Hello,

We run small-parts assembly lines in several plants, build the pick-and-place stations in our own toolroom, and pay for every repair on them. We need a compact air-driven linear slide as a standard building block, about 500 a year. It should be a middle-priced product.

The stroke is 101.6 mm (4 in). Bolted down level, the slide carries 11.3 kg, with the load's centre up to 50 mm above the mounting face. It may arrive at either end at 360 mm/s, with no stops of ours. It must push 120 N at 5.5 bar. We run up to 20 double strokes a minute, two shifts a day. Our fitters need to trim each end position by 1.5 mm.

At rest it must fit in 300 x 85 x 30 mm, without air fittings, and weigh no more than 1.5 kg, because we often mount one slide on another.

Our bases use 1/4-20 screws and 3/16 in dowels, our tooling #10-32 screws and 3/16 in dowels, and our air fittings are #10-32 with gaskets. The hole patterns are yours; we drill to suit. On some stations we will turn the slide over, fix its moving side and put light tooling on the other, so both sides need mounting holes.

The air is dry, filtered to 40 microns, and can reach 7 bar. The valve, flow controls and emergency dump are ours, and the stations are guarded. They stand indoors, in some dust.

Flexing hoses are our most frequent repair, followed by worn seals and bearings. Our fitters work at a bench with ordinary hand tools, and wear parts should be ones that we can buy anywhere.

Regards,
Station engineering

## Design

**What the stroke and the stop ask for**

With about 0.45 kg of carriage, 11.75 kg arrives at 0.36 m/s: ½ x 11.75 x 0.36² = 0.76 J at each end. The stop, not the travel, sets the loads. I place the load's centre at 57 mm, which is a steel cube of 11.3 kg, so the 50 mm in the brief is covered.

**Fitting a drive into 300 x 30 mm**

1. *The carriage is the cylinder.* A separate cylinder in line needs about 130 mm for its own stroke, piston and heads. In 300 mm that leaves a carriage of about 30 mm, too short for two bearings in a row. So the bore runs through the carriage, the piston stands still on a through rod, and the body moves over it. The length is 127 (body) + 101.6 (stroke) + 2 x 3.175 (gaps) + 2 x 15.875 (plates) = 266.7 mm.

2. *Two round shafts guide it.* A 12 mm profile rail and its block stand 13 mm high; under a 25 mm cylinder body that makes 38 mm, before any beam to carry the rail. Two 12.7 mm shafts, 50.8 mm apart, lie beside the bore in the same 25.4 mm and also tie the end plates together.

3. *Either side can be fixed.* The body stands 1.6 mm proud of the plates on the carriage face, and the plates stand 1.6 mm proud of the body at their feet. The moving side therefore clears a flat base either way, at 27.0 mm overall. Each plate's foot has two 1/4-20 holes for your bases and two #10-32 holes for tooling; with the 1/4-20 holes alone, your tooling screws would find no thread there once the slide is turned over.

**Force and air without a moving hose**

4. *20 mm bore, 9.48 mm rod.* The ring area is π/4 x (20² − 9.48²) = 244 mm², or 134 N at 5.5 bar. Less an assumed 13 N of seal drag, that leaves 121 N. A 19 mm bore would leave 104 N. The carriage accelerates at 121/11.75 = 10 m/s² and reaches full speed in about 6 mm.

5. *Air goes through the rod.* Ports in the body would be simpler, but their hoses would flex with every stroke. Each plate instead feeds its own hollow rod half, and a stud with a solid middle keeps the two sides apart. At full speed 88 cm³/s passes the stud's 2.5 mm hole (4.9 mm²) at 18 m/s. Each plate has a port in its top and one in its foot, so one is free whichever side is bolted down; the foot port is plugged.

6. *One end of the rod is clamped, the other floats.* A hollow screw pulls the rod onto the floor of its socket in the anchor plate, which places the piston without setting. At 2 N m it clamps with 2/(0.2 x 0.00635) = 1600 N, against 220 N of air load at 7 bar. The other end has 0.5 mm to spare, so rod length and shaft length need not match. The sockets are 0.2 mm oversize, and the glands line the rod up.

**Stopping 0.76 J in a few millimetres**

7. *Urethane on the shafts.* Hydraulic absorbers are more to repair, and at 20 double strokes a minute each end takes only 0.25 W. A pair of 95 Shore A bumpers gives about 1.1 mm, with some 840 N on each; I design for 900 N. The piston has 2.1 mm to the gland when the bumpers touch, so about 1.0 mm remains.

8. *The blow bypasses the bearings.* Each bumper meets a 1.5 mm washer on a shoulder of the body. Ring bending gives 900 x 4/(2π) / (5.05 x 1.5²/6) = 300 MPa: too much for soft steel, easy for hard 301 strip.

9. *Trim.* A screw in each plate carries an 8 x 11 mm pad of 60 Shore D urethane, 1.4 mm behind the bumpers when backed off. Turned fully in, the pad takes nearly all of the blow in about 2.4 mm, at 880 N; between, it shares it with the bumpers. A brass-tipped screw locks it.

**Bearings sized by the stop**

10. *Four self-aligning ball bushings,* centres 87 mm apart. Plain bushings at a friction of 0.2 would take 22 N from the thrust. At the stop the load pushes with about 1490 N, 69.7 mm above the shafts: 1490 x 69.7/(2 x 87) + 28 N of weight = about 620 N per bushing. The worst trim, with pad and bumpers sharing the blow, gives about 700 N. The static rating is 1290 N, so the margin is 1.8.

11. *Shafts.* 700 N x 87/235 x 125 mm = 32 N m, or 160 MPa in a 12.68 mm shaft. Under the level load at mid-span they sag about 0.05 mm.

**How the pieces are made at 500 a year**

No piece needs its own die or mould.

- Body, 6061-T6: milled from flat bar. All three bores are drilled and reamed from one end in one set-up, so the bushings line up; the cylinder is honed, hard anodised and polished. Walls go down to 1.6 mm over the bushings.
- End plate and anchor plate, 6061-T6: milled to one hole pattern. They differ in socket depth and the rod screw's hole.
- Guide shafts: hardened, ground shafting, faced and tapped in the soft core.
- Rod halves (304 tube), stud, rod screw and stop screws (303), piston (6061-T6), glands (phosphor bronze), spacers (6061-T6 tube): turned. The rod is ground centreless.
- Strike washers (301) and end caps (DC01): laser cut.
- Bumpers and pads: sliced from urethane tube. Label: laser-cut PET.
- Bought: bushings, nitrile U-cups, rod seals, O-rings, port plugs, and the shaft, cap and lock screws.

**Assembly, and the same way back for repair**

1. Grease bore, rod, seals and bushings. Push a spacer into each guide bore, then a bushing and a washer from each end.
2. Build the stud, O-ring, piston, cups and rod halves, and slide them into the body.
3. Fit the glands with their seals, then the end caps, each on two screws.
4. Pass the shafts through and push the bumpers on.
5. Fit each plate with its O-ring, plug, pad, stop screw and lock screw.
6. Screw the anchor plate to the shafts. Tighten the rod screw on its O-ring while a flat driver holds the rod's far end.
7. Seat the end plate with both feet on a flat table, and tighten it.
8. Put a bench guard over the gaps beside the body, test for leaks, set the pads under air and lock them. Vent the air, take the guard off and apply the label.

Hex keys, two flat drivers and a cross driver do all of it, with a torque handle to set the screws, but parting the rod halves also takes heat, for the strong thread locker. A change of cups or rod seals leaves them joined.

**Check against the brief**

- Stroke 101.6 mm: met, between bumper contacts.
- 11.3 kg at 360 mm/s, centre at 50 mm: met by calculation up to 57 mm. The urethane stiffness is a handbook value, so the blow is to be tested.
- 120 N at 5.5 bar: not shown. 121 N calculated on assumed seal drag leaves 1 N to spare; to be tested. If the drag exceeds 14 N, the seals or the bore must change.
- Trim 1.5 mm: about 2 mm calculated at full rating; to be tested. With the slide turned over, the base hides the lock screws, so trim it before bolting it down.
- 300 x 85 x 30 mm: met, 266.7 x 76.3 x 27.0 mm with the label.
- 1.5 kg: met on an estimate of 1.3 kg; to be weighed.
- Mounting with your screws, dowels and fittings: met with the plates down. Partly missed turned over: the carriage face then bolts to the base with #10-32 screws, not 1/4-20; tooling bolts to the plates' feet with #10-32, and must leave room for the fittings there. Can you take #10-32 screws in the base on those stations? The ports are only 4.7 mm deep, so fittings need short threads (are yours short enough?), and a fitting in a plate's top stands in the way of tooling that overhangs the body's ends. Mounting one slide on another takes an adapter plate, as both have tapped holes; it isn't in the model yet.
- No flexing hoses: met with the plates fixed. Missed with the body fixed, as the hoses then move with the plates, and for a slide mounted on another's moving side, as its hoses ride along. Will you accept both, or shall we work out air ports in the body as well, which would cure only the first?
- Hand tools: met. Common wear parts: met for bushings and seals; missed for shafts, rod halves, glands, bumpers and pads, which we make. Will you stock these from us, or make them in your toolroom from our drawings?
- Dust: wipers on bushings and rod seals; life to be tested.
- Air at 7 bar: met for the body's wall, with 0.7 x 22.2/(2 x 1.6) = 5 MPa against a yield of about 275 MPa. Not shown for the end caps: each holds its gland against 0.7 x π/4 x (22.2² − 9.48²) = 220 N, and their bending and fatigue must be worked out.
- 20 double strokes a minute, two shifts: to be tested. First the bushings' rolling life needs a sum, for 40 blows a minute of about 620 N on a dynamic rating of 1020 N.
- Price: not costed; this has to be done for 500 a year before release.

Trade-offs that I accept:

- A load with a higher centre must run slower.
- Full thrust squeezes a pad 0.3 mm, and half a bar more or less moves a trimmed end 0.03 mm.
- The gap between body and plate closes to about 3 mm under full thrust and must lie behind your guard.
- The body's lips round the end caps are only 0.8 mm thick, and 0.3 mm at the very edge, and will dent if dropped.

There is no brake, so an upright load drops when air is lost, also through your emergency dump. No slide is released for upright use without a lock that holds the load without air. The model doesn't yet have this lock, nor the air ports in the body that I offer above. For the lock we have to work out what it grips, how hard, and how it lets go. For the ports we have to work out a way in: the wall over the bore is only 2.7 mm thick, too thin for their thread, so the air must come through the webs beside the bore into the 2.1 mm that the piston leaves free at each gland.

design.py (build123d, millimetres) builds the pieces and their assembly, and ends with product, the parts list, where each made piece names the folder of its shop programs. Its other words: bodies: what moves as one, the first standing still; joins: how the copies of a body hold; joints: a tree, each at 0 in the pose drawn; stops: copies that meet at the end of a range; cables: drawn only; order: each copy with the way it comes from, and how far; show: about six seconds of the product at work; carries: the load of its use; yearly: how many are made in a year; spec: the ratings, loads, sizes and flows of such a product; drives: what moves each axis; tools: tool points with their payload.

FILE: design.py
"""Pneumatic block slide, 4 in stroke: a body with its own air cylinder rides on two shafts between two end plates.

 x runs along the shafts, y through the thickness, z across the width.
Round pieces are built with their own axis along z."""
import math
from collections import namedtuple

from build123d import *


INCH = 25.4

# Main sizes
STROKE = 4 * INCH
BODY_L = 5 * INCH
WIDTH = 3 * INCH
THICK = 1 * INCH
PLATE_T = 5 / 8 * INCH
END_GAP = INCH / 8  # between body and plate at the end of the stroke
STEP = INCH / 16  # the body stands proud on one broad face, the plates on the other
SPAN = BODY_L + STROKE + 2 * END_GAP
SHAFT_PITCH = 2 * INCH
EDGE = 0.3  # edge break and lead-in

# Unified inch threads (ASME B1.1) with their tap drills
Thread = namedtuple("Thread", "name d pitch drill")
UNC_4 = Thread("4-40 UNC", 0.112 * INCH, INCH / 40, 2.25)
UNF_10 = Thread("10-32 UNF", 0.19 * INCH, INCH / 32, 4.05)
UNC_14 = Thread("1/4-20 UNC", INCH / 4, INCH / 20, 5.1)
UNF_14 = Thread("1/4-28 UNF", INCH / 4, INCH / 28, 5.5)
UNF_38 = Thread("3/8-24 UNF", 3 / 8 * INCH, INCH / 24, 8.5)
POINT = 140  # point angle of the drills

# Holes for 3/16 in dowels (ASME B18.8.2)
DOWEL_D, DOWEL_DEPTH = 3 / 16 * INCH, 5
DOWEL_DRILL, DOWEL_DRILLED = 4.6, 5.8

# Guide shafts
SHAFT_D = INCH / 2
SHAFT_PLAY = 0.02  # class L shafting is sold ground this much under size
SEAT_DEPTH = 5
SHAFT_L = SPAN + 2 * SEAT_DEPTH
SHAFT_LEAD, SHAFT_TAPPED, SHAFT_DRILLED = 0.8, 14.5, 17

# Shaft screws, ASME B18.3 socket head 1/4-20 x 5/8, set to 7 N m with thread locker
SCREW_L, HEAD_D, HEAD_H, HEAD_KEY = 5 / 8 * INCH, 3 / 8 * INCH, INCH / 4, 3 / 16 * INCH
SCREW_HOLE, HEAD_HOLE, HEAD_DEPTH = 6.75, 10.3, 6.7

# Bumpers of 95 Shore A urethane, cut in matched pairs. Each grips its shaft, passes the end cap and meets the washer behind it.
# The rated load at full speed, 0.76 J, squeezes a pair (1580 N/mm) by 1.1 mm.
BUMPER_D, BUMPER_T = 17.5, 5.7
BUMPER_BORE = 12.1  # before it is stretched on

# End caps, flush in the body's ends. Each holds a gland and two washers in, and is the face that the stop pad meets
CAP_T, CAP_W, CAP_PLAY = 2.5, 23.6, 0.2
CAP_BUMPER_HOLE = 19.6
POCKET_W, POCKET_LEAD = CAP_W + CAP_PLAY, 0.2

# Cap screws, ASME B18.6.3 flat head 4-40 x 5/16, in the webs between the bores; 0.6 N m with thread locker
CAP_SCREW_Y = 7.6
CAP_SCREWS = [(k * CAP_SCREW_Y, -k * SHAFT_PITCH / 4) for k in (1, -1)]
CAP_SCREW_L, CAP_HEAD_D, CAP_HEAD_ANGLE = 5 / 16 * INCH, 5.7, 82
CAP_SCREW_HOLE, CAP_TAPPED, CAP_DRILLED = 3.1, 6.5, 7.6

# Strike washers. Each lies on a shoulder of the body, so the blow passes the bushing by
WASHER_D, WASHER_HOLE, WASHER_T = CAP_W, 13.5, 1.5
WASHER_SUNK = BUMPER_T - END_GAP
WASHER_SEAT = WASHER_SUNK + WASHER_T  # depth of the shoulder

# Self-aligning inch-series ball bushings, 1020 N dynamic and 1290 N static. They float between spacer and washers
BUSH_D, BUSH_L, BUSH_PLAY = 7 / 8 * INCH, 1.25 * INCH, 0.02
SPACER_D, SPACER_BORE, STACK_PLAY = 22, 19, 0.2
BUSH_SUNK = WASHER_SEAT + STACK_PLAY / 2
SPACER_L = BODY_L - 2 * (BUSH_SUNK + BUSH_L)
BUSH_LEAD = 0.2

# Cylinder. Bore, seals, rod and bushings are greased for life with NLGI 2 PTFE grease
BORE = 20
HONED_D = BORE + 0.05  # before the hard coat, which with its polish leaves the bore at 20 H9 and Ra 0.4
BORE_LEAD, LEAD_ANGLE = 0.45, 30  # takes the seals in
PISTON_D, PISTON_L, PISTON_LAND = BORE - 0.25, 8.8, 0.9
PISTON_WEB, PISTON_RECESS_D = 4.6, 11.8
CUP_GROOVE_D, CUP_GROOVE_W, CUP_H = 14, 3, 2.55  # piston U-cup 20 x 14
SEAL_GROOVE_D, SEAL_GROOVE_W, SEAL_H = 9 / 16 * INCH, 2.7, 3 / 32 * INCH  # rod U-cup of 3/32 in section
SEAL_LIP = 0.25  # each lip stands this far into what it seals

# Glands, each between a shoulder of the body and the end cap
GLAND_SEAT_D = 22.2
GLAND_L, GLAND_D, GLAND_BORE = 6.2, GLAND_SEAT_D - 0.08, 3 / 8 * INCH
NOSE_D, NOSE_L = 16, CAP_T + 0.05
GLAND_LAND, GLAND_GROOVE_D, GLAND_GROOVE_W = 0.8, 19.8, 2
GLAND_ORING = (19.5, 1.5)
GLAND_MOUTH_D, GLAND_LIP = 11.5, 1
PISTON_ROOM = (BODY_L - STROKE - PISTON_L) / 2 - GLAND_L  # to the gland when the bumpers touch: 1 mm more than they give

# Piston stud
PILOT_D, PILOT_PLAY, PILOT_DEPTH = 7, 0.03, 7
STUD_L, STUD_LEAD = 37, 0.6
STUD_GROOVE_D, STUD_GROOVE_W, STUD_ORING = 5.4, 1.4, (5, 1)
STUD_COLLAR = PISTON_WEB / 2 + PILOT_DEPTH - 0.1
STUD_RELIEF_D, RELIEF_W = 5.1, 1.6
AIR_W = 2  # width of the air groove on the stud and of the slots in the rod
AIR_HOLE, AIR_CROSS_HOLE = 2.5, 1.8
AIR_AT = PISTON_WEB / 2 + AIR_W / 2
AIR_DRILLED = STUD_L / 2 - PISTON_WEB / 2 + 0.2

# Rod halves. The left end is clamped on the floor of its socket in the anchor plate, and that places the piston.
# The right end floats in the end plate, so the rod's length doesn't fight the shafts'
ROD_D, ROD_BORE = 9.48, 3
ROD_L = SPAN / 2 + SEAT_DEPTH - PISTON_WEB / 2
ROD_TAPPED, ROD_DRILLED = 17.8, 20
ROD_END_TAPPED, ROD_END_DRILLED = 8.8, 10.5
ROD_RAMP, ROD_RAMP_D = 1.5, 8.4  # leads the seals on
DRIVER_SLOT = 1  # depth of the slot in the outer end
ROD_SOCKET_D, ROD_FLOAT = 9.7, 0.5  # oversize, so that the rod takes its line from the glands
ROD_GROOVE_D, ROD_GROOVE_W, ROD_GROOVE_AT, ROD_ORING = 11.9, 2, 1.2, (9, 1.5)

# Air ports, 10-32 UNF for gasket fittings: one in the top of each plate and one in its foot; the unused one is plugged
PORT_X, PORT_DEPTH, PORT_DRILLED, PORT_LEAD = 8.2, 4.7, 6, 0.15
PLUG_L = 5 / 32 * INCH
ROD_WAY_DEPTH = 10  # the hole that joins the ports to the socket is blind in the end plate

# Rod screw: a hollow screw that clamps the rod, at 2 N m, and lets the air into it
ROD_SCREW_L, ROD_HEAD_D, ROD_HEAD_H = 14, 11.5, 4
ROD_HEAD_HOLE, ROD_HEAD_DEPTH = 12, 4.2
WAIST_FROM, WAIST_W = 1.2, 4
ROD_SCREW_AIR_AT = PLATE_T - ROD_HEAD_DEPTH - PORT_X  # under the head, in line with the ports
ROD_SCREW_DRILLED = ROD_SCREW_L - ROD_SCREW_AIR_AT + AIR_CROSS_HOLE / 2 + 0.2
HEAD_SEAL_D, HEAD_SEAL_DEPTH, HEAD_ORING = 9, 0.8, (7, 1)

# Socket for a 5/32 in hex key, in the rod screw and the stop screws
KEY, KEY_DEPTH, KEY_DRILL, KEY_DRILLED = 4, 2.8, 4.1, 3.5

# Stroke adjusters: a screw with a pad of 60 Shore D urethane, in a well that leaves the pad room to swell.
# They stand backed off, for the full stroke. Turned in, each trims its end by up to 2 mm at the full rating:
# the pad alone (370 N/mm) takes the 0.76 J in 2.4 mm, at 880 N, and the bumpers stand behind it.
STOP_Y, STOP_Z = -7.8, -9.3
STOP_OUT = 1.8
PAD_D, WELL_D = 8, 9.7
PAD_L, PAD_BORE = 11, 2.5
WELL_DEPTH = PAD_L - END_GAP
STOP_L, STOP_LEAD = 6.5, 0.6
STEM_D, STEM_L, BARB_D, BARB_L = 2.6, 2, 3.2, 2

# Lock screws, 10-32 with a brass tip that clamps the stop screw's thread from the top of the plate
LOCK_X, LOCK_TAPPED, LOCK_DRILLED = 10.5, 17, 18.5
LOCK_L, LOCK_TIP_D, LOCK_TIP_L, LOCK_KEY = 3 / 8 * INCH, INCH / 8, INCH / 16, 3 / 32 * INCH

# Tooling holes in the plates
TOOL_ROWS, TOOL_Z = 0.6 * INCH, 9
TOOL_HIGH, TOOL_LOW = -STEP + TOOL_ROWS / 2, -STEP - TOOL_ROWS / 2
TOOL_HOLES = [(TOOL_LOW, TOOL_Z), (TOOL_HIGH, TOOL_Z)]
TOOL_BLIND, TOOL_TAPPED, TOOL_DRILLED = (TOOL_HIGH, TOOL_Z - INCH), 8, 9.3
DOWEL_PITCH = 2.6 * INCH  # in the outer face and in the foot
TOP_Y, FOOT_Y = -STEP + THICK / 2, -STEP - THICK / 2
FOOT_PITCH, FOOT_TAPPED, FOOT_DRILLED = 23 / 16 * INCH, 9, 11
FOOT_TOOL_PITCH, FOOT_TOOL_TAPPED, FOOT_TOOL_DRILLED = 2.05 * INCH, 6.5, 7.5  # 10-32, for tooling on a slide that is turned over; they end under the shaft screws

# Mounting holes in the carriage face, in the webs between the bores
MOUNT_X, MOUNT_Z = 2 * INCH, 24
MOUNT_TAPPED, MOUNT_DRILLED = 6.5, 7.8

# Label
LABEL_L, LABEL_W, LABEL_R, LABEL_T = 33, 16, 2.5, 0.1

# Rating, for a level slide bolted down by the plates' feet. The full speed holds for a load whose centre is up to 57 mm
# above the carriage face (a steel cube): stopping it puts 620 N on a bushing, 700 N at the worst trim. Taller loads go slower in proportion.
PAYLOAD_KG, SPEED, RATED_BAR, TOP_BAR = 11.3, 360, 5.5, 7
SEAL_DRAG = 13  # N, of cups, rod seals and wipers
BLOW = 900  # N on each bumper, or on a stop pad, when the rated load arrives at full speed
AREA = math.pi / 4 * (BORE**2 - ROD_D**2)


def thrust(bar):
    return math.floor(AREA * bar / 10 - SEAL_DRAG)


def point_length(d):
    return d / 2 / math.tan(math.radians(POINT / 2))


def section(points):
    """Half a section for a revolve about z, from (diameter, z) corners."""
    with BuildSketch(Plane.XZ) as sketch:
        with BuildLine():
            Polyline([(d / 2, z) for d, z in points], close=True)
        make_face()
    return sketch.sketch


def band(inner, outer, z, width):
    """The section of a ring or a groove."""
    return section([(inner, z), (outer, z), (outer, z + width), (inner, z + width)])


def rims(part, d, *heights):
    """The circular edges of that diameter at those heights."""
    circles = part.edges().filter_by(GeomType.CIRCLE)
    return [e for e in circles if abs(2 * e.radius - d) < 1e-3 and any(abs(e.arc_center.Z - z) < 1e-3 for z in heights)]


def blind_hole(d, depth, drill, drilled, lead=EDGE):
    """A tapped or reamed hole, down from z = 0, with its lead-in and the drilled end below it."""
    with BuildPart() as hole:
        revolve(section([(0, 0), (d + 2 * lead, 0), (d, -lead), (d, -depth), (drill, -depth), (drill, -drilled), (0, -drilled - point_length(drill))]), Axis.Z)
    return hole.part


def drilled_hole(d, depth, lead=EDGE):
    """A plain hole, down from z = 0, that ends in the drill's point."""
    with BuildPart() as hole:
        revolve(section([(0, 0), (d + 2 * lead, 0), (d, -lead), (d, -depth), (0, -depth - point_length(d))]), Axis.Z)
    return hole.part


def tapped_hole(thread, depth, drilled, lead=EDGE):
    return blind_hole(thread.d, depth, thread.drill, drilled, lead)


def dowel_hole():
    return blind_hole(DOWEL_D, DOWEL_DEPTH, DOWEL_DRILL, DOWEL_DRILLED)


def hex_socket(key, z):
    with BuildSketch(Plane.XY.offset(z)) as sketch:
        RegularPolygon(key / 2, 6, major_radius=False)
    return sketch.sketch


def end_face(x, out):
    """A face square to the shafts; its coordinates are y and, seen from +x, z."""
    return Plane((x, 0, 0), x_dir=(0, 1, 0), z_dir=(out, 0, 0))


def broad_face(x, y, out):
    return Plane((x, y, 0), x_dir=(1, 0, 0), z_dir=(0, out, 0))


def lead_in(d, depth, size):
    """A cone at the mouth of a bore that begins that far under z = 0."""
    end = depth + size / math.tan(math.radians(LEAD_ANGLE))
    return section([(0, -depth), (d + 2 * size, -depth), (d, -end), (0, -end)])


def key_socket(top):
    pilot = drilled_hole(KEY_DRILL, KEY_DRILLED)
    with BuildPart() as socket:
        with Locations((0, 0, top)):
            add(pilot)
        extrude(hex_socket(KEY, top), -KEY_DEPTH)
    return socket.part


def cap_sink(d):
    """How far under the cap's face the cone of a screw head is d across."""
    return (CAP_HEAD_D - d) / 2 / math.tan(math.radians(CAP_HEAD_ANGLE / 2))


def body_end():
    """What is cut out of one end of the body, down from z = 0."""
    with BuildPart() as guide_mouth:
        revolve(band(0, POCKET_W, -WASHER_SEAT, WASHER_SEAT - CAP_T), Axis.Z)
        revolve(lead_in(BUSH_D, WASHER_SEAT, BUSH_LEAD), Axis.Z)
    screw_hole = tapped_hole(UNC_4, CAP_TAPPED, CAP_DRILLED)
    with BuildPart() as end:
        # Pocket for the end cap
        with BuildSketch():
            SlotCenterToCenter(SHAFT_PITCH, POCKET_W, rotation=90)
        extrude(amount=-CAP_T)
        with BuildSketch():
            SlotCenterToCenter(SHAFT_PITCH, POCKET_W + 2 * POCKET_LEAD, rotation=90)
        extrude(amount=-POCKET_LEAD, taper=45)
        with Locations(*[(y, z, -CAP_T) for y, z in CAP_SCREWS]):
            add(screw_hole)
        # Gland seat, with lead-ins for its O-ring and for the piston's cups
        revolve(band(0, GLAND_SEAT_D, -GLAND_L, GLAND_L - CAP_T), Axis.Z)
        revolve(lead_in(GLAND_SEAT_D, CAP_T, BORE_LEAD), Axis.Z)
        revolve(lead_in(BORE, GLAND_L, BORE_LEAD), Axis.Z)
        # Washer seats
        with GridLocations(0, SHAFT_PITCH, 1, 2):
            add(guide_mouth.part)
    return end.part


def make_body():
    """Carriage and cylinder barrel in one; origin at its middle."""
    mount, dowel, end = tapped_hole(UNF_10, MOUNT_TAPPED, MOUNT_DRILLED), dowel_hole(), body_end()
    ends = [end_face(out * BODY_L / 2, out) for out in (-1, 1)]

    with BuildPart() as body:
        Box(BODY_L, THICK, WIDTH)
        chamfer(body.edges().filter_by(Axis.Y, reverse=True), EDGE)
        # Cylinder bore and guide bores, right through
        with Locations(ends[1]):
            Hole(HONED_D / 2)
            with GridLocations(0, SHAFT_PITCH, 1, 2):
                Hole(BUSH_D / 2)
        with Locations(*ends):
            add(end, mode=Mode.SUBTRACT)
        # Carriage face
        with Locations(broad_face(0, THICK / 2, 1)):
            with GridLocations(MOUNT_X, MOUNT_Z, 2, 2):
                add(mount, mode=Mode.SUBTRACT)
            with GridLocations(0, MOUNT_Z, 1, 2):
                add(dowel, mode=Mode.SUBTRACT)
    return body.part


def plate_with_socket(depth):
    """What the two plates have in common; origin on the rod's axis in the inner face."""
    inner, outer = end_face(0, -1), end_face(PLATE_T, 1)
    foot_hole, tool_hole, dowel = tapped_hole(UNC_14, FOOT_TAPPED, FOOT_DRILLED), tapped_hole(UNF_10, TOOL_TAPPED, TOOL_DRILLED), dowel_hole()
    port, lock_hole = tapped_hole(UNF_10, PORT_DEPTH, PORT_DRILLED, PORT_LEAD), tapped_hole(UNF_10, LOCK_TAPPED, LOCK_DRILLED)
    rod_way = drilled_hole(SCREW_HOLE, ROD_WAY_DEPTH)
    foot_tool_hole = tapped_hole(UNF_10, FOOT_TOOL_TAPPED, FOOT_TOOL_DRILLED)

    with BuildPart() as plate:
        with Locations((PLATE_T / 2, -STEP, 0)):
            Box(PLATE_T, THICK, WIDTH)
        chamfer(plate.edges().filter_by(Axis.X, reverse=True), EDGE)
        # Shaft seats, the rod's socket and the stroke adjuster
        with Locations(inner):
            with GridLocations(0, SHAFT_PITCH, 1, 2):
                Hole(SHAFT_D / 2, SEAT_DEPTH)
            Hole(ROD_SOCKET_D / 2, depth)
            with Locations((STOP_Y, -STOP_Z)):
                CounterBoreHole(UNF_38.d / 2, WELL_D / 2, WELL_DEPTH)
        # Shaft screws and tooling holes
        with Locations(outer):
            with GridLocations(0, SHAFT_PITCH, 1, 2):
                CounterBoreHole(SCREW_HOLE / 2, HEAD_HOLE / 2, HEAD_DEPTH)
            with Locations(*TOOL_HOLES):
                Hole(UNF_10.d / 2)
        faces = plate.faces().filter_by(Axis.X).sort_by(Axis.X)
        chamfer([e for face in (faces[0], faces[-1]) for e in face.edges().filter_by(GeomType.CIRCLE)], EDGE)
        with Locations(outer):
            with Locations(TOOL_BLIND):
                add(tool_hole, mode=Mode.SUBTRACT)
            with Locations((TOOL_HIGH, 0)), GridLocations(0, DOWEL_PITCH, 1, 2):
                add(dowel, mode=Mode.SUBTRACT)
        # Air way from both ports to the socket, and the socket's O-ring groove
        with Locations(broad_face(PORT_X, TOP_Y, 1), broad_face(PORT_X, FOOT_Y, -1)):
            add(port, mode=Mode.SUBTRACT)
        with Locations(broad_face(PORT_X, TOP_Y, 1)):
            Hole(AIR_HOLE / 2)
        with Locations(inner):
            add(rod_way, mode=Mode.SUBTRACT)
        with Locations(end_face(ROD_GROOVE_AT + ROD_GROOVE_W / 2, 1)):
            Cylinder(ROD_GROOVE_D / 2, ROD_GROOVE_W, mode=Mode.SUBTRACT)
        # Lock of the stroke adjuster
        with Locations(broad_face(LOCK_X, TOP_Y, 1)), Locations((0, -STOP_Z)):
            add(lock_hole, mode=Mode.SUBTRACT)
        # Foot
        with Locations(broad_face(PLATE_T / 2, FOOT_Y, -1)):
            with GridLocations(0, DOWEL_PITCH, 1, 2):
                add(dowel, mode=Mode.SUBTRACT)
            with GridLocations(0, FOOT_PITCH, 1, 2):
                add(foot_hole, mode=Mode.SUBTRACT)
            with GridLocations(0, FOOT_TOOL_PITCH, 1, 2):
                add(foot_tool_hole, mode=Mode.SUBTRACT)
    return plate.part


def make_end_plate():
    """The right end, in which the rod floats."""
    return plate_with_socket(SEAT_DEPTH + ROD_FLOAT)


def make_anchor_plate():
    """The left end, to which the rod screw clamps the rod."""
    blank = plate_with_socket(SEAT_DEPTH)
    with BuildPart() as plate:
        add(blank)
        with Locations(end_face(PLATE_T, 1)):
            CounterBoreHole(SCREW_HOLE / 2, ROD_HEAD_HOLE / 2, ROD_HEAD_DEPTH)
            Hole(HEAD_SEAL_D / 2, ROD_HEAD_DEPTH + HEAD_SEAL_DEPTH)
            CounterSinkHole(ROD_HEAD_HOLE / 2, ROD_HEAD_HOLE / 2 + EDGE, ROD_HEAD_DEPTH, 90)
    return plate.part


def make_end_cap():
    """Its length lies along x, its outer face at z = CAP_T."""
    with BuildPart() as cap:
        with BuildSketch():
            SlotCenterToCenter(SHAFT_PITCH, CAP_W)
            Circle((NOSE_D + CAP_PLAY) / 2, mode=Mode.SUBTRACT)
            with GridLocations(SHAFT_PITCH, 0, 2, 1):
                Circle(CAP_BUMPER_HOLE / 2, mode=Mode.SUBTRACT)
        extrude(amount=CAP_T)
        with Locations(*[(-z, y, CAP_T) for y, z in CAP_SCREWS]):
            CounterSinkHole(CAP_SCREW_HOLE / 2, CAP_HEAD_D / 2, counter_sink_angle=CAP_HEAD_ANGLE)
    return cap.part


def make_guide_shaft():
    hole = tapped_hole(UNC_14, SHAFT_TAPPED, SHAFT_DRILLED)
    with BuildPart() as shaft:
        Cylinder((SHAFT_D - SHAFT_PLAY) / 2, SHAFT_L)
        chamfer(shaft.edges().filter_by(GeomType.CIRCLE), SHAFT_LEAD)
        with Locations(*[Plane((0, 0, out * SHAFT_L / 2), z_dir=(0, 0, out)) for out in (-1, 1)]):
            add(hole, mode=Mode.SUBTRACT)
    return shaft.part


def make_bushing_spacer():
    """Keeps the bushings at the ends of their bore."""
    with BuildPart() as spacer:
        Cylinder(SPACER_D / 2, SPACER_L)
        chamfer(spacer.edges().filter_by(GeomType.CIRCLE), EDGE)
        Hole(SPACER_BORE / 2)
    return spacer.part


def make_strike_washer():
    """Takes the bumper's blow into the body, and keeps the bushing in."""
    with BuildPart() as washer:
        with BuildSketch():
            Circle(WASHER_D / 2)
            Circle(WASHER_HOLE / 2, mode=Mode.SUBTRACT)
        extrude(amount=WASHER_T)
    return washer.part


def make_bumper():
    with BuildPart() as bumper:
        with BuildSketch():
            Circle(BUMPER_D / 2)
            Circle(BUMPER_BORE / 2, mode=Mode.SUBTRACT)
        extrude(amount=BUMPER_T)
    return bumper.part


def make_piston():
    """The rod ends sit in its recesses, where the air comes out round them."""
    face = PISTON_L / 2
    with BuildPart() as piston:
        Cylinder(PISTON_D / 2, PISTON_L)
        Hole(PILOT_D / 2)
        for z in (face - PISTON_LAND - CUP_GROOVE_W, -face + PISTON_LAND):
            revolve(band(CUP_GROOVE_D, PISTON_D, z, CUP_GROOVE_W), Axis.Z, mode=Mode.SUBTRACT)
        for z in (PISTON_WEB / 2, -face):
            revolve(band(0, PISTON_RECESS_D, z, face - PISTON_WEB / 2), Axis.Z, mode=Mode.SUBTRACT)
        chamfer(rims(piston, PISTON_D, face, -face) + rims(piston, PISTON_RECESS_D, face, -face), EDGE)
        chamfer(rims(piston, PILOT_D, PISTON_WEB / 2, -PISTON_WEB / 2), EDGE)
    return piston.part


def make_piston_stud():
    """Joins the rod halves through the piston, at 1 N m with strong thread locker; its solid middle parts the two air ways."""
    end, collar = STUD_L / 2, PILOT_D - PILOT_PLAY
    with BuildPart() as stud:
        revolve(section([(0, 0), (collar, 0), (collar, STUD_COLLAR), (UNF_14.d, STUD_COLLAR), (UNF_14.d, end), (0, end)]), Axis.Z)
        chamfer(rims(stud, UNF_14.d, end), STUD_LEAD)
        chamfer(rims(stud, collar, STUD_COLLAR), EDGE)
        revolve(band(STUD_RELIEF_D, collar, STUD_COLLAR, RELIEF_W), Axis.Z, mode=Mode.SUBTRACT)
        # Air way: along the axis, across, and round the groove to the rod's slot
        revolve(band(STUD_GROOVE_D, collar, AIR_AT - AIR_W / 2, AIR_W), Axis.Z, mode=Mode.SUBTRACT)
        floor = end - AIR_DRILLED
        revolve(section([(0, end), (AIR_HOLE, end), (AIR_HOLE, floor), (0, floor - point_length(AIR_HOLE))]), Axis.Z, mode=Mode.SUBTRACT)
        with Locations(Plane.YZ), Locations((0, AIR_AT)):
            Hole(AIR_CROSS_HOLE / 2)
        mirror(about=Plane.XY)
        revolve(band(STUD_GROOVE_D, collar, -STUD_GROOVE_W / 2, STUD_GROOVE_W), Axis.Z, mode=Mode.SUBTRACT)
    return stud.part


def make_rod_half():
    """A tube that feeds one chamber; origin at the end that clamps the piston."""
    stud_hole, screw_hole = tapped_hole(UNF_14, ROD_TAPPED, ROD_DRILLED), tapped_hole(UNF_14, ROD_END_TAPPED, ROD_END_DRILLED, EDGE / 2)
    with BuildPart() as rod:
        revolve(section([(ROD_BORE, 0), (ROD_D, 0), (ROD_D, ROD_L - ROD_RAMP), (ROD_RAMP_D, ROD_L), (ROD_BORE, ROD_L)]), Axis.Z)
        # Pilot, thread and air slot at the piston
        with Locations(Plane.YX):
            add(stud_hole, mode=Mode.SUBTRACT)
            Hole(PILOT_D / 2, PILOT_DEPTH)
        chamfer(rims(rod, ROD_D, 0) + rims(rod, PILOT_D, 0), EDGE / 2)
        Box(2 * ROD_D, AIR_W, 2 * AIR_W, mode=Mode.SUBTRACT)
        # Thread for the rod screw, and a slot by which a flat driver holds the rod while the stud and the rod screw are tightened
        with Locations((0, 0, ROD_L)):
            add(screw_hole, mode=Mode.SUBTRACT)
            Box(2 * ROD_D, AIR_W, 2 * DRIVER_SLOT, mode=Mode.SUBTRACT)
    return rod.part


def make_rod_screw():
    """Origin under its head. The air goes round the waist, in at the cross hole and out at the tip."""
    socket, floor = key_socket(ROD_HEAD_H), ROD_SCREW_DRILLED - ROD_SCREW_L
    with BuildPart() as screw:
        revolve(section([(0, -ROD_SCREW_L), (UNF_14.d, -ROD_SCREW_L), (UNF_14.d, 0), (ROD_HEAD_D, 0), (ROD_HEAD_D, ROD_HEAD_H), (0, ROD_HEAD_H)]), Axis.Z)
        chamfer(rims(screw, UNF_14.d, -ROD_SCREW_L), STUD_LEAD)
        chamfer(rims(screw, ROD_HEAD_D, ROD_HEAD_H), EDGE)
        revolve(band(STUD_RELIEF_D, ROD_HEAD_D, -WAIST_FROM - WAIST_W, WAIST_W), Axis.Z, mode=Mode.SUBTRACT)
        revolve(section([(0, -ROD_SCREW_L), (AIR_HOLE, -ROD_SCREW_L), (AIR_HOLE, floor), (0, floor + point_length(AIR_HOLE))]), Axis.Z, mode=Mode.SUBTRACT)
        with Locations(Plane.XZ), Locations((0, -ROD_SCREW_AIR_AT)):
            Hole(AIR_CROSS_HOLE / 2)
        add(socket, mode=Mode.SUBTRACT)
    return screw.part


def make_stop_screw():
    """Origin in the face that bears on the pad; the barb keeps the pad on."""
    socket = key_socket(STOP_L)
    with BuildPart() as screw:
        revolve(band(0, UNF_38.d, 0, STOP_L), Axis.Z)
        chamfer(screw.edges().filter_by(GeomType.CIRCLE), STOP_LEAD)
        tip = -STEM_L - BARB_L
        revolve(section([(0, 0), (STEM_D, 0), (STEM_D, -STEM_L), (BARB_D, -STEM_L), (BARB_D, -STEM_L - EDGE), (PAD_BORE - EDGE, tip), (0, tip)]), Axis.Z)
        add(socket, mode=Mode.SUBTRACT)
    return screw.part


def make_stop_pad():
    with BuildPart() as pad:
        with BuildSketch():
            Circle(PAD_D / 2)
            Circle(PAD_BORE / 2, mode=Mode.SUBTRACT)
        extrude(amount=PAD_L)
    return pad.part


def make_gland():
    """Closes the bore and guides the rod; origin in the face toward the piston."""
    shoulder = GLAND_L - NOSE_L
    with BuildPart() as gland:
        revolve(section([(GLAND_BORE, 0), (GLAND_D, 0), (GLAND_D, shoulder), (NOSE_D, shoulder), (NOSE_D, GLAND_L), (GLAND_BORE, GLAND_L)]), Axis.Z)
        revolve(band(GLAND_GROOVE_D, GLAND_D, GLAND_LAND, GLAND_GROOVE_W), Axis.Z, mode=Mode.SUBTRACT)
        revolve(band(0, SEAL_GROOVE_D, GLAND_L - GLAND_LIP - SEAL_GROOVE_W, SEAL_GROOVE_W), Axis.Z, mode=Mode.SUBTRACT)
        revolve(band(0, GLAND_MOUTH_D, GLAND_L - GLAND_LIP, GLAND_LIP), Axis.Z, mode=Mode.SUBTRACT)
        chamfer(rims(gland, GLAND_D, 0) + rims(gland, GLAND_BORE, 0) + rims(gland, NOSE_D, GLAND_L) + rims(gland, GLAND_MOUTH_D, GLAND_L), EDGE)
    return gland.part


def make_label():
    with BuildPart() as label:
        with BuildSketch():
            RectangleRounded(LABEL_L, LABEL_W, LABEL_R)
        extrude(amount=LABEL_T)
    return label.part


# Bought pieces


def make_ball_bushing():
    groove_d, groove_w, groove_from_end = 20.9, 1.2, 3.6
    wiper_d, wiper_sunk = 18.5, 0.5
    with BuildPart() as bushing:
        revolve(band(SHAFT_D, BUSH_D - BUSH_PLAY, 0, BUSH_L), Axis.Z)
        chamfer(rims(bushing, BUSH_D - BUSH_PLAY, 0, BUSH_L), EDGE)
        for z in (groove_from_end, BUSH_L - groove_from_end - groove_w):
            revolve(band(groove_d, BUSH_D, z, groove_w), Axis.Z, mode=Mode.SUBTRACT)
        for z in (0, BUSH_L - wiper_sunk):
            revolve(band(0, wiper_d, z, wiper_sunk), Axis.Z, mode=Mode.SUBTRACT)
    return bushing.part


def u_cup(inner, outer, height):
    """Section of a lip seal between two diameters: heel at z = 0, lips toward +z."""
    flare, heel, lip = 2 * SEAL_LIP, 0.3, 1.3
    mid = (inner + outer) / 2
    return section([(inner + heel, 0), (outer - heel, 0), (outer - heel, height / 3), (outer + flare, height - 0.6), (outer + flare, height - 0.2), (outer, height),
                    (outer - lip, height), (mid + 0.5, height / 2), (mid - 0.5, height / 2), (inner + lip, height),
                    (inner, height), (inner - flare, height - 0.2), (inner - flare, height - 0.6), (inner + heel, height / 3)])


def make_piston_cup():
    with BuildPart() as cup:
        revolve(u_cup(CUP_GROOVE_D, BORE, CUP_H), Axis.Z)
    return cup.part


def make_rod_seal():
    """A U-cup with a wiper lip on its heel."""
    root, tip = GLAND_MOUTH_D - 0.2, GLAND_LIP - 0.1
    with BuildPart() as seal:
        revolve(u_cup(ROD_D, SEAL_GROOVE_D, SEAL_H), Axis.Z)
        revolve(section([(ROD_D + 0.6, 0), (root, 0), (ROD_D + 0.6, -tip), (ROD_D - SEAL_LIP, -tip)]), Axis.Z)
    return seal.part


def make_o_ring(bore, cord):
    with BuildPart() as ring:
        Torus((bore + cord) / 2, cord / 2)
    return ring.part


def make_shaft_screw():
    with BuildPart() as screw:
        revolve(section([(0, -SCREW_L), (UNC_14.d, -SCREW_L), (UNC_14.d, 0), (HEAD_D, 0), (HEAD_D, HEAD_H), (0, HEAD_H)]), Axis.Z)
        chamfer(rims(screw, HEAD_D, HEAD_H) + rims(screw, UNC_14.d, -SCREW_L), 0.6)
        extrude(hex_socket(HEAD_KEY, HEAD_H), -HEAD_H / 2, mode=Mode.SUBTRACT)
    return screw.part


def make_cap_screw():
    """Origin in the top of its head."""
    recess_l, recess_w, recess_depth = 3, 0.7, 1.3
    neck = -cap_sink(UNC_4.d)
    with BuildPart() as screw:
        revolve(section([(0, 0), (CAP_HEAD_D, 0), (UNC_4.d, neck), (UNC_4.d, -CAP_SCREW_L), (0, -CAP_SCREW_L)]), Axis.Z)
        chamfer(rims(screw, UNC_4.d, -CAP_SCREW_L), EDGE)
        with BuildSketch():
            Rectangle(recess_l, recess_w)
            Rectangle(recess_w, recess_l)
        extrude(amount=-recess_depth, mode=Mode.SUBTRACT)
    return screw.part


def set_screw(length):
    with BuildPart() as screw:
        revolve(band(0, UNF_10.d, 0, length), Axis.Z)
        chamfer(screw.edges().filter_by(GeomType.CIRCLE), 0.5)
        extrude(hex_socket(LOCK_KEY, length), -LOCK_KEY, mode=Mode.SUBTRACT)
    return screw.part


def make_port_plug():
    """Origin at its inner end."""
    return set_screw(PLUG_L)


def make_lock_screw():
    """Origin where the brass tip leaves the screw."""
    shank = set_screw(LOCK_L)
    with BuildPart() as screw:
        add(shank)
        revolve(band(0, LOCK_TIP_D, -LOCK_TIP_L, LOCK_TIP_L), Axis.Z)
    return screw.part


# Places. Of each pair the first copy is at the left end, the second at the right.
AXIS_Z = WIDTH / 2
BODY_X = -STROKE / 2
FRAME, CARRIAGE = Pos(0, 0, AXIS_Z), Pos(BODY_X, 0, AXIS_Z)
ENDS = (Rot(0, 180, 0), Rot(0, 0, 0))
OUTWARD, INWARD = Rot(0, 90, 0), Rot(0, -90, 0)
TO_TOP, TO_FOOT = Rot(-90, 0, 0), Rot(90, 0, 0)
SHAFTS = (-SHAFT_PITCH / 2, SHAFT_PITCH / 2)


def both_ends(link, x, y=0, across=(0,), way=OUTWARD):
    """Places at x from the link's middle toward each end."""
    return [link * end * Pos(x, y, z) * way for end in ENDS for z in across]


if __name__ == "__main__":
    shaft, shaft_screw, bumper = make_guide_shaft(), make_shaft_screw(), make_bumper()
    stop, pad, lock, plug = make_stop_screw(), make_stop_pad(), make_lock_screw(), make_port_plug()
    cup, rod, rod_o_ring = make_piston_cup(), make_rod_half(), make_o_ring(*ROD_ORING)
    spacer, bushing, washer, cap, cap_screw = make_bushing_spacer(), make_ball_bushing(), make_strike_washer(), make_end_cap(), make_cap_screw()
    gland, gland_o_ring, rod_seal = make_gland(), make_o_ring(*GLAND_ORING), make_rod_seal()
    inner, outer, body_face = SPAN / 2, SPAN / 2 + PLATE_T, BODY_L / 2
    left, right = (FRAME * end for end in ENDS)
    assembly = Compound(children=[
        left * Pos(inner, 0, 0) * make_anchor_plate(),  # Anchor plate-1
        right * Pos(inner, 0, 0) * make_end_plate(),  # End plate-1
        *[FRAME * Pos(0, 0, z) * OUTWARD * shaft for z in SHAFTS],  # Guide shaft
        *[at * shaft_screw for at in both_ends(FRAME, outer - HEAD_DEPTH, across=SHAFTS)],  # Shaft screw
        *[at * bumper for at in both_ends(FRAME, inner - BUMPER_T, across=SHAFTS)],  # Bumper
        *[at * pad for at in both_ends(FRAME, inner - STOP_OUT, STOP_Y, [STOP_Z])],  # Stop pad
        *[at * stop for at in both_ends(FRAME, inner - STOP_OUT + PAD_L, STOP_Y, [STOP_Z])],  # Stop screw
        *[at * lock for at in both_ends(FRAME, inner + LOCK_X, STOP_Y + UNF_38.d / 2 + LOCK_TIP_L, [STOP_Z], TO_TOP)],  # Lock screw
        *[at * plug for at in both_ends(FRAME, inner + PORT_X, FOOT_Y + PORT_DEPTH, way=TO_FOOT)],  # Port plug
        FRAME * OUTWARD * make_piston(),  # Piston-1
        FRAME * OUTWARD * make_piston_stud(),  # Piston stud-1
        FRAME * OUTWARD * make_o_ring(*STUD_ORING),  # Piston O-ring-1
        *[at * cup for at in both_ends(FRAME, PISTON_L / 2 - PISTON_LAND - CUP_GROOVE_W)],  # Piston cup
        *[at * rod for at in both_ends(FRAME, PISTON_WEB / 2)],  # Rod half
        *[at * rod_o_ring for at in both_ends(FRAME, inner + ROD_GROOVE_AT + ROD_GROOVE_W / 2)],  # Rod O-ring
        left * Pos(outer - ROD_HEAD_DEPTH, 0, 0) * OUTWARD * make_rod_screw(),  # Rod screw-1
        left * Pos(outer - ROD_HEAD_DEPTH - HEAD_SEAL_DEPTH / 2, 0, 0) * OUTWARD * make_o_ring(*HEAD_ORING),  # Screw O-ring-1
        CARRIAGE * make_body(),  # Body-1
        CARRIAGE * Pos(0, 0, WIDTH / 2) * make_label(),  # Label-1
        *[CARRIAGE * Pos(0, 0, z) * OUTWARD * spacer for z in SHAFTS],  # Bushing spacer
        *[at * bushing for at in both_ends(CARRIAGE, body_face - BUSH_SUNK - BUSH_L, across=SHAFTS)],  # Ball bushing
        *[at * washer for at in both_ends(CARRIAGE, body_face - WASHER_SEAT, across=SHAFTS)],  # Strike washer
        *[at * gland for at in both_ends(CARRIAGE, body_face - GLAND_L)],  # Gland
        *[at * gland_o_ring for at in both_ends(CARRIAGE, body_face - GLAND_L + GLAND_LAND + GLAND_GROOVE_W / 2)],  # Gland O-ring
        *[at * rod_seal for at in both_ends(CARRIAGE, body_face - GLAND_LIP, way=INWARD)],  # Rod seal
        *[at * cap for at in both_ends(CARRIAGE, body_face - CAP_T)],  # End cap
        *[CARRIAGE * end * Pos(body_face, y, z) * OUTWARD * cap_screw for end in ENDS for y, z in CAP_SCREWS],  # Cap screw
    ])


def copies(name, *numbers):
    return [f"{name}-{n}" for n in numbers]


def threaded(thread, male, start, end):
    return {"male": male, "d": thread.d, "pitch": thread.pitch, "from": [0, 0, start], "to": [0, 0, end]}


def put(names, side, travel):
    """A step of the assembly along the shafts, from the left (-1) or the right (1)."""
    return {"put": names, "from": [side, 0, 0], "travel": travel}


def from_both_ends(name, travel, left=(1,), right=(2,)):
    return [put(copies(name, *left), -1, travel), put(copies(name, *right), 1, travel)]


def plate_group(name, n, side):
    """A plate with its seal, plug and stroke adjuster, built aside."""
    return {"group": name.lower(), "steps": [
        {"put": [f"{name}-1"]},
        put([f"Rod O-ring-{n}"], -side, 10),
        {"put": [f"Port plug-{n}"], "from": [0, -1, 0], "travel": 10},
        {"group": f"adjuster {n}", "steps": [{"put": [f"Stop screw-{n}"]}, put([f"Stop pad-{n}"], -side, 10)]},
        put([f"@adjuster {n}"], side, 25),
        {"put": [f"Lock screw-{n}"], "from": [0, 1, 0], "travel": 20},
    ]}


PAIRS = {"left": (1, 2), "right": (3, 4)}
CHAMBER_Y = (ROD_D + BORE) / 4
PLATE_THREADS = [{"male": False, "d": thread.d, "pitch": thread.pitch, "from": start, "to": end} for thread, start, end in [
    (UNF_38, [WELL_DEPTH, STOP_Y, STOP_Z], [PLATE_T, STOP_Y, STOP_Z]),
    (UNF_10, [LOCK_X, TOP_Y, STOP_Z], [LOCK_X, TOP_Y - LOCK_TAPPED, STOP_Z]),
    (UNF_10, [PORT_X, TOP_Y, 0], [PORT_X, TOP_Y - PORT_DEPTH, 0]),
    (UNF_10, [PORT_X, FOOT_Y, 0], [PORT_X, FOOT_Y + PORT_DEPTH, 0]),
    *[(UNC_14, [PLATE_T / 2, FOOT_Y, z], [PLATE_T / 2, FOOT_Y + FOOT_TAPPED, z]) for z in (-FOOT_PITCH / 2, FOOT_PITCH / 2)],
]]

product = {
    "name": "Pneumatic block slide, 4 in stroke",
    "yearly": 500,
    "pieces": {
        "Body": {"folder": "body", "material": "aluminium 6061-T6", "finish": "black anodised"},
        "End plate": {"folder": "end_plate", "material": "aluminium 6061-T6", "finish": "black anodised", "threads": PLATE_THREADS},
        "Anchor plate": {"folder": "anchor_plate", "material": "aluminium 6061-T6", "finish": "black anodised", "threads": PLATE_THREADS},
        "Guide shaft": {"folder": "guide_shaft", "material": "hardened shaft steel", "finish": "polished steel"},  # sold ground, 60 HRC at the skin
        "Bushing spacer": {"folder": "bushing_spacer", "material": "aluminium 6061-T6", "finish": "aluminium"},
        "Strike washer": {"folder": "strike_washer", "material": "stainless spring steel 301", "finish": "stainless steel"},
        "End cap": {"folder": "end_cap", "material": "steel DC01", "finish": "blackened steel"},
        "Bumper": {"folder": "bumper", "material": "TPU", "finish": "black rubber"},
        "Stop pad": {"folder": "stop_pad", "material": "TPU", "finish": "black rubber"},
        "Stop screw": {"folder": "stop_screw", "material": "stainless steel 303", "finish": "stainless steel", "threads": [threaded(UNF_38, True, 0, STOP_L)]},
        "Piston": {"folder": "piston", "material": "aluminium 6061-T6", "finish": "aluminium"},
        "Piston stud": {"folder": "piston_stud", "material": "stainless steel 303", "finish": "stainless steel",
                        "threads": [threaded(UNF_14, True, k * (STUD_COLLAR + RELIEF_W), k * STUD_L / 2) for k in (-1, 1)]},
        "Rod half": {"folder": "rod_half", "material": "stainless steel 304", "finish": "polished stainless steel",
                     "threads": [threaded(UNF_14, False, PILOT_DEPTH, ROD_TAPPED), threaded(UNF_14, False, ROD_L, ROD_L - ROD_END_TAPPED)]},
        "Rod screw": {"folder": "rod_screw", "material": "stainless steel 303", "finish": "stainless steel",
                      "threads": [threaded(UNF_14, True, -WAIST_FROM - WAIST_W, -ROD_SCREW_L)]},
        "Gland": {"folder": "gland", "material": "phosphor bronze", "finish": "bronze"},
        "Label": {"folder": "label", "material": "PET", "finish": "white plastic"},
        "Ball bushing": {"bought": "self-aligning linear ball bearing TW8UU, 1/2 x 7/8 x 1-1/4 in, with wipers", "material": "bearing steel 100Cr6", "finish": "black plastic", "grams": 19},
        "Piston cup": {"bought": "pneumatic U-cup piston seal 20 x 14 x 2.55", "material": "rubber NBR", "finish": "black rubber"},
        "Rod seal": {"bought": "U-cup rod seal with wiper 3/8 x 9/16 x 3/32 in", "material": "rubber NBR", "finish": "black rubber"},
        "Gland O-ring": {"bought": "ORING {}x{}".format(*GLAND_ORING), "material": "rubber NBR"},
        "Piston O-ring": {"bought": "ORING {}x{}".format(*STUD_ORING), "material": "rubber NBR"},
        "Rod O-ring": {"bought": "ORING {}x{}".format(*ROD_ORING), "material": "rubber NBR"},
        "Screw O-ring": {"bought": "ORING {}x{}".format(*HEAD_ORING), "material": "rubber NBR"},
        "Shaft screw": {"bought": "socket head cap screw 1/4-20 x 5/8 in, ASME B18.3", "material": "alloy steel 42CrMo4", "finish": "blackened steel",
                        "threads": [threaded(UNC_14, True, 0, -SCREW_L)]},
        "Cap screw": {"bought": "flat head machine screw 4-40 x 5/16 in, cross recess, ASME B18.6.3", "material": "bolt steel 23MnB4", "finish": "blackened steel",
                      "threads": [threaded(UNC_4, True, -cap_sink(UNC_4.d), -CAP_SCREW_L)]},
        "Lock screw": {"bought": "brass-tip socket set screw 10-32 x 3/8 in", "material": "alloy steel 42CrMo4", "finish": "blackened steel",
                       "threads": [threaded(UNF_10, True, LOCK_L, 0)]},
        "Port plug": {"bought": "flush socket plug 10-32 x 5/32 in, coated with thread sealant", "material": "stainless steel 303", "finish": "stainless steel",
                      "threads": [threaded(UNF_10, True, PLUG_L, 0)]},
    },
    "bodies": {
        "frame": ["Anchor plate-1", "End plate-1"],
        "carriage": ["Body-1", "Label-1", *copies("Bushing spacer", 1, 2), *copies("Ball bushing", 1, 2, 3, 4), *copies("Strike washer", 1, 2, 3, 4),
                     *copies("End cap", 1, 2), *copies("Cap screw", 1, 2, 3, 4), *copies("Gland", 1, 2), *copies("Gland O-ring", 1, 2), *copies("Rod seal", 1, 2)],
    },
    "joins": [
        ["Label-1", "Body-1", "glue"],
        *[[f"Bumper-{n}", f"Guide shaft-{m}", "press"] for n, m in ((1, 2), (2, 1), (3, 1), (4, 2))],
        *[[f"Stop pad-{n}", f"Stop screw-{n}", "press"] for n in (1, 2)],
    ],
    "joints": [{"name": "slide", "type": "slide", "on": "frame", "moves": "carriage", "at": [BODY_X, 0, AXIS_Z], "axis": [1, 0, 0], "range": [0, STROKE]}],
    # The range ends where the bumpers touch; their give under a blow is left out
    "stops": [{"joint": "slide", "at": at, "between": [f"Strike washer-{n}", f"Bumper-{n}"]} for at, numbers in ((0, PAIRS["left"]), (STROKE, PAIRS["right"])) for n in numbers],
    "drives": [{"joint": "slide", "by": ["Piston-1", "Body-1"], "rated": thrust(RATED_BAR), "peak": thrust(TOP_BAR), "speed": SPEED, "brake": False}],
    "tools": [{"on": "Body-1", "at": [BODY_X, THICK / 2, AXIS_Z], "payload_kg": PAYLOAD_KG}],
    # Supply: dry air, 1.4 to 7 bar, from an outside four-way valve with exhaust flow controls; the stop button's dump valve is there too.
    # Left port, rod screw, left rod half, stud, left chamber: the carriage goes left. The right port drives it right.
    # The gap between body and plate closes with the full thrust, so the machine's guard must cover it.
    # Both ports stand still, and the slide has no electric part, so no hose or cable runs on it.
    "cables": [],
    "order": [
        {"put": ["Body-1"]},
        put(copies("Bushing spacer", 1, 2), 1, BODY_L),
        *from_both_ends("Ball bushing", 45, **PAIRS),
        *from_both_ends("Strike washer", 10, **PAIRS),
        {"group": "piston and rod", "steps": [
            {"put": ["Piston stud-1"]},
            put(["Piston O-ring-1"], 1, 20),
            put(["Piston-1"], 1, 25),
            *from_both_ends("Piston cup", 20),
            *from_both_ends("Rod half", 20),
        ]},
        put(["@piston and rod"], 1, BODY_L + 30),
        *[{"group": f"gland {n}", "steps": [{"put": [f"Gland-{n}"]}, put([f"Rod seal-{n}"], side, 10), put([f"Gland O-ring-{n}"], -side, 10)]} for n, side in ((1, -1), (2, 1))],
        put(["@gland 1"], -1, 35),
        put(["End cap-1"], -1, 30),
        put(["@gland 2"], 1, 135),
        put(["End cap-2"], 1, 130),
        *from_both_ends("Cap screw", 15, **PAIRS),
        put(copies("Guide shaft", 1, 2), 1, SHAFT_L + 15),
        *from_both_ends("Bumper", 25, **PAIRS),
        plate_group("Anchor plate", 1, -1),
        put(["@anchor plate"], -1, 25),
        put(copies("Shaft screw", *PAIRS["left"]), -1, 30),
        put(["Screw O-ring-1"], -1, 10),
        put(["Rod screw-1"], -1, 25),
        plate_group("End plate", 2, 1),
        put(["@end plate"], 1, 25),
        put(copies("Shaft screw", *PAIRS["right"]), 1, 30),
        {"put": ["Label-1"], "from": [0, 0, 1], "travel": 10},
    ],
    "show": [
        {"move": {"slide": STROKE}, "seconds": 1.6},
        {"move": {"slide": STROKE}, "seconds": 0.5},
        {"move": {"slide": 0}, "seconds": 1.6},
        {"move": {"slide": 0}, "seconds": 0.5},
        {"move": {"slide": STROKE}, "seconds": 0.6},
        {"move": {"slide": STROKE}, "seconds": 0.5},
        {"move": {"slide": 0}, "seconds": 0.6},
    ],
    "carries": [{"on": ["Body-1"], "newtons": round(PAYLOAD_KG * 9.81)}],
    "spec": {
        "size": [SPAN + 2 * PLATE_T, THICK + STEP, WIDTH],
        "grams": 1300,
        "mates": [["Anchor plate-1", "1/4-20"], ["End plate-1", "1/4-20"]],
        "loads": [
            {"in": "Body-1", "bar": TOP_BAR},
            {"on": "Strike washer-1", "newtons": BLOW, "way": [1, 0, 0]},
            {"on": "End plate-1", "newtons": 2 * BLOW, "way": [1, 0, 0]},
            {"on": "Stop screw-2", "newtons": BLOW, "way": [1, 0, 0]},
            {"on": "End cap-2", "newtons": BLOW, "way": [-1, 0, 0], "at": [BODY_X + BODY_L / 2, STOP_Y, AXIS_Z + STOP_Z]},
        ],
        "work": [{"drive": "slide", "by": "fluid", "out": "slide", "travel": STROKE, "newtons": thrust(RATED_BAR), "rated": round(AREA * RATED_BAR / 10)}],
        "flows": [
            {"of": "air", "bar": TOP_BAR, "in": [-SPAN / 2 - PORT_X, TOP_Y - 1, AXIS_Z], "out": [BODY_X, CHAMBER_Y, AXIS_Z], "bore": 1.5},
            {"of": "air", "bar": TOP_BAR, "in": [SPAN / 2 + PORT_X, TOP_Y - 1, AXIS_Z], "out": [(PISTON_L + PISTON_ROOM) / 2, CHAMBER_Y, AXIS_Z], "bore": 1.5},
        ],
    },
}
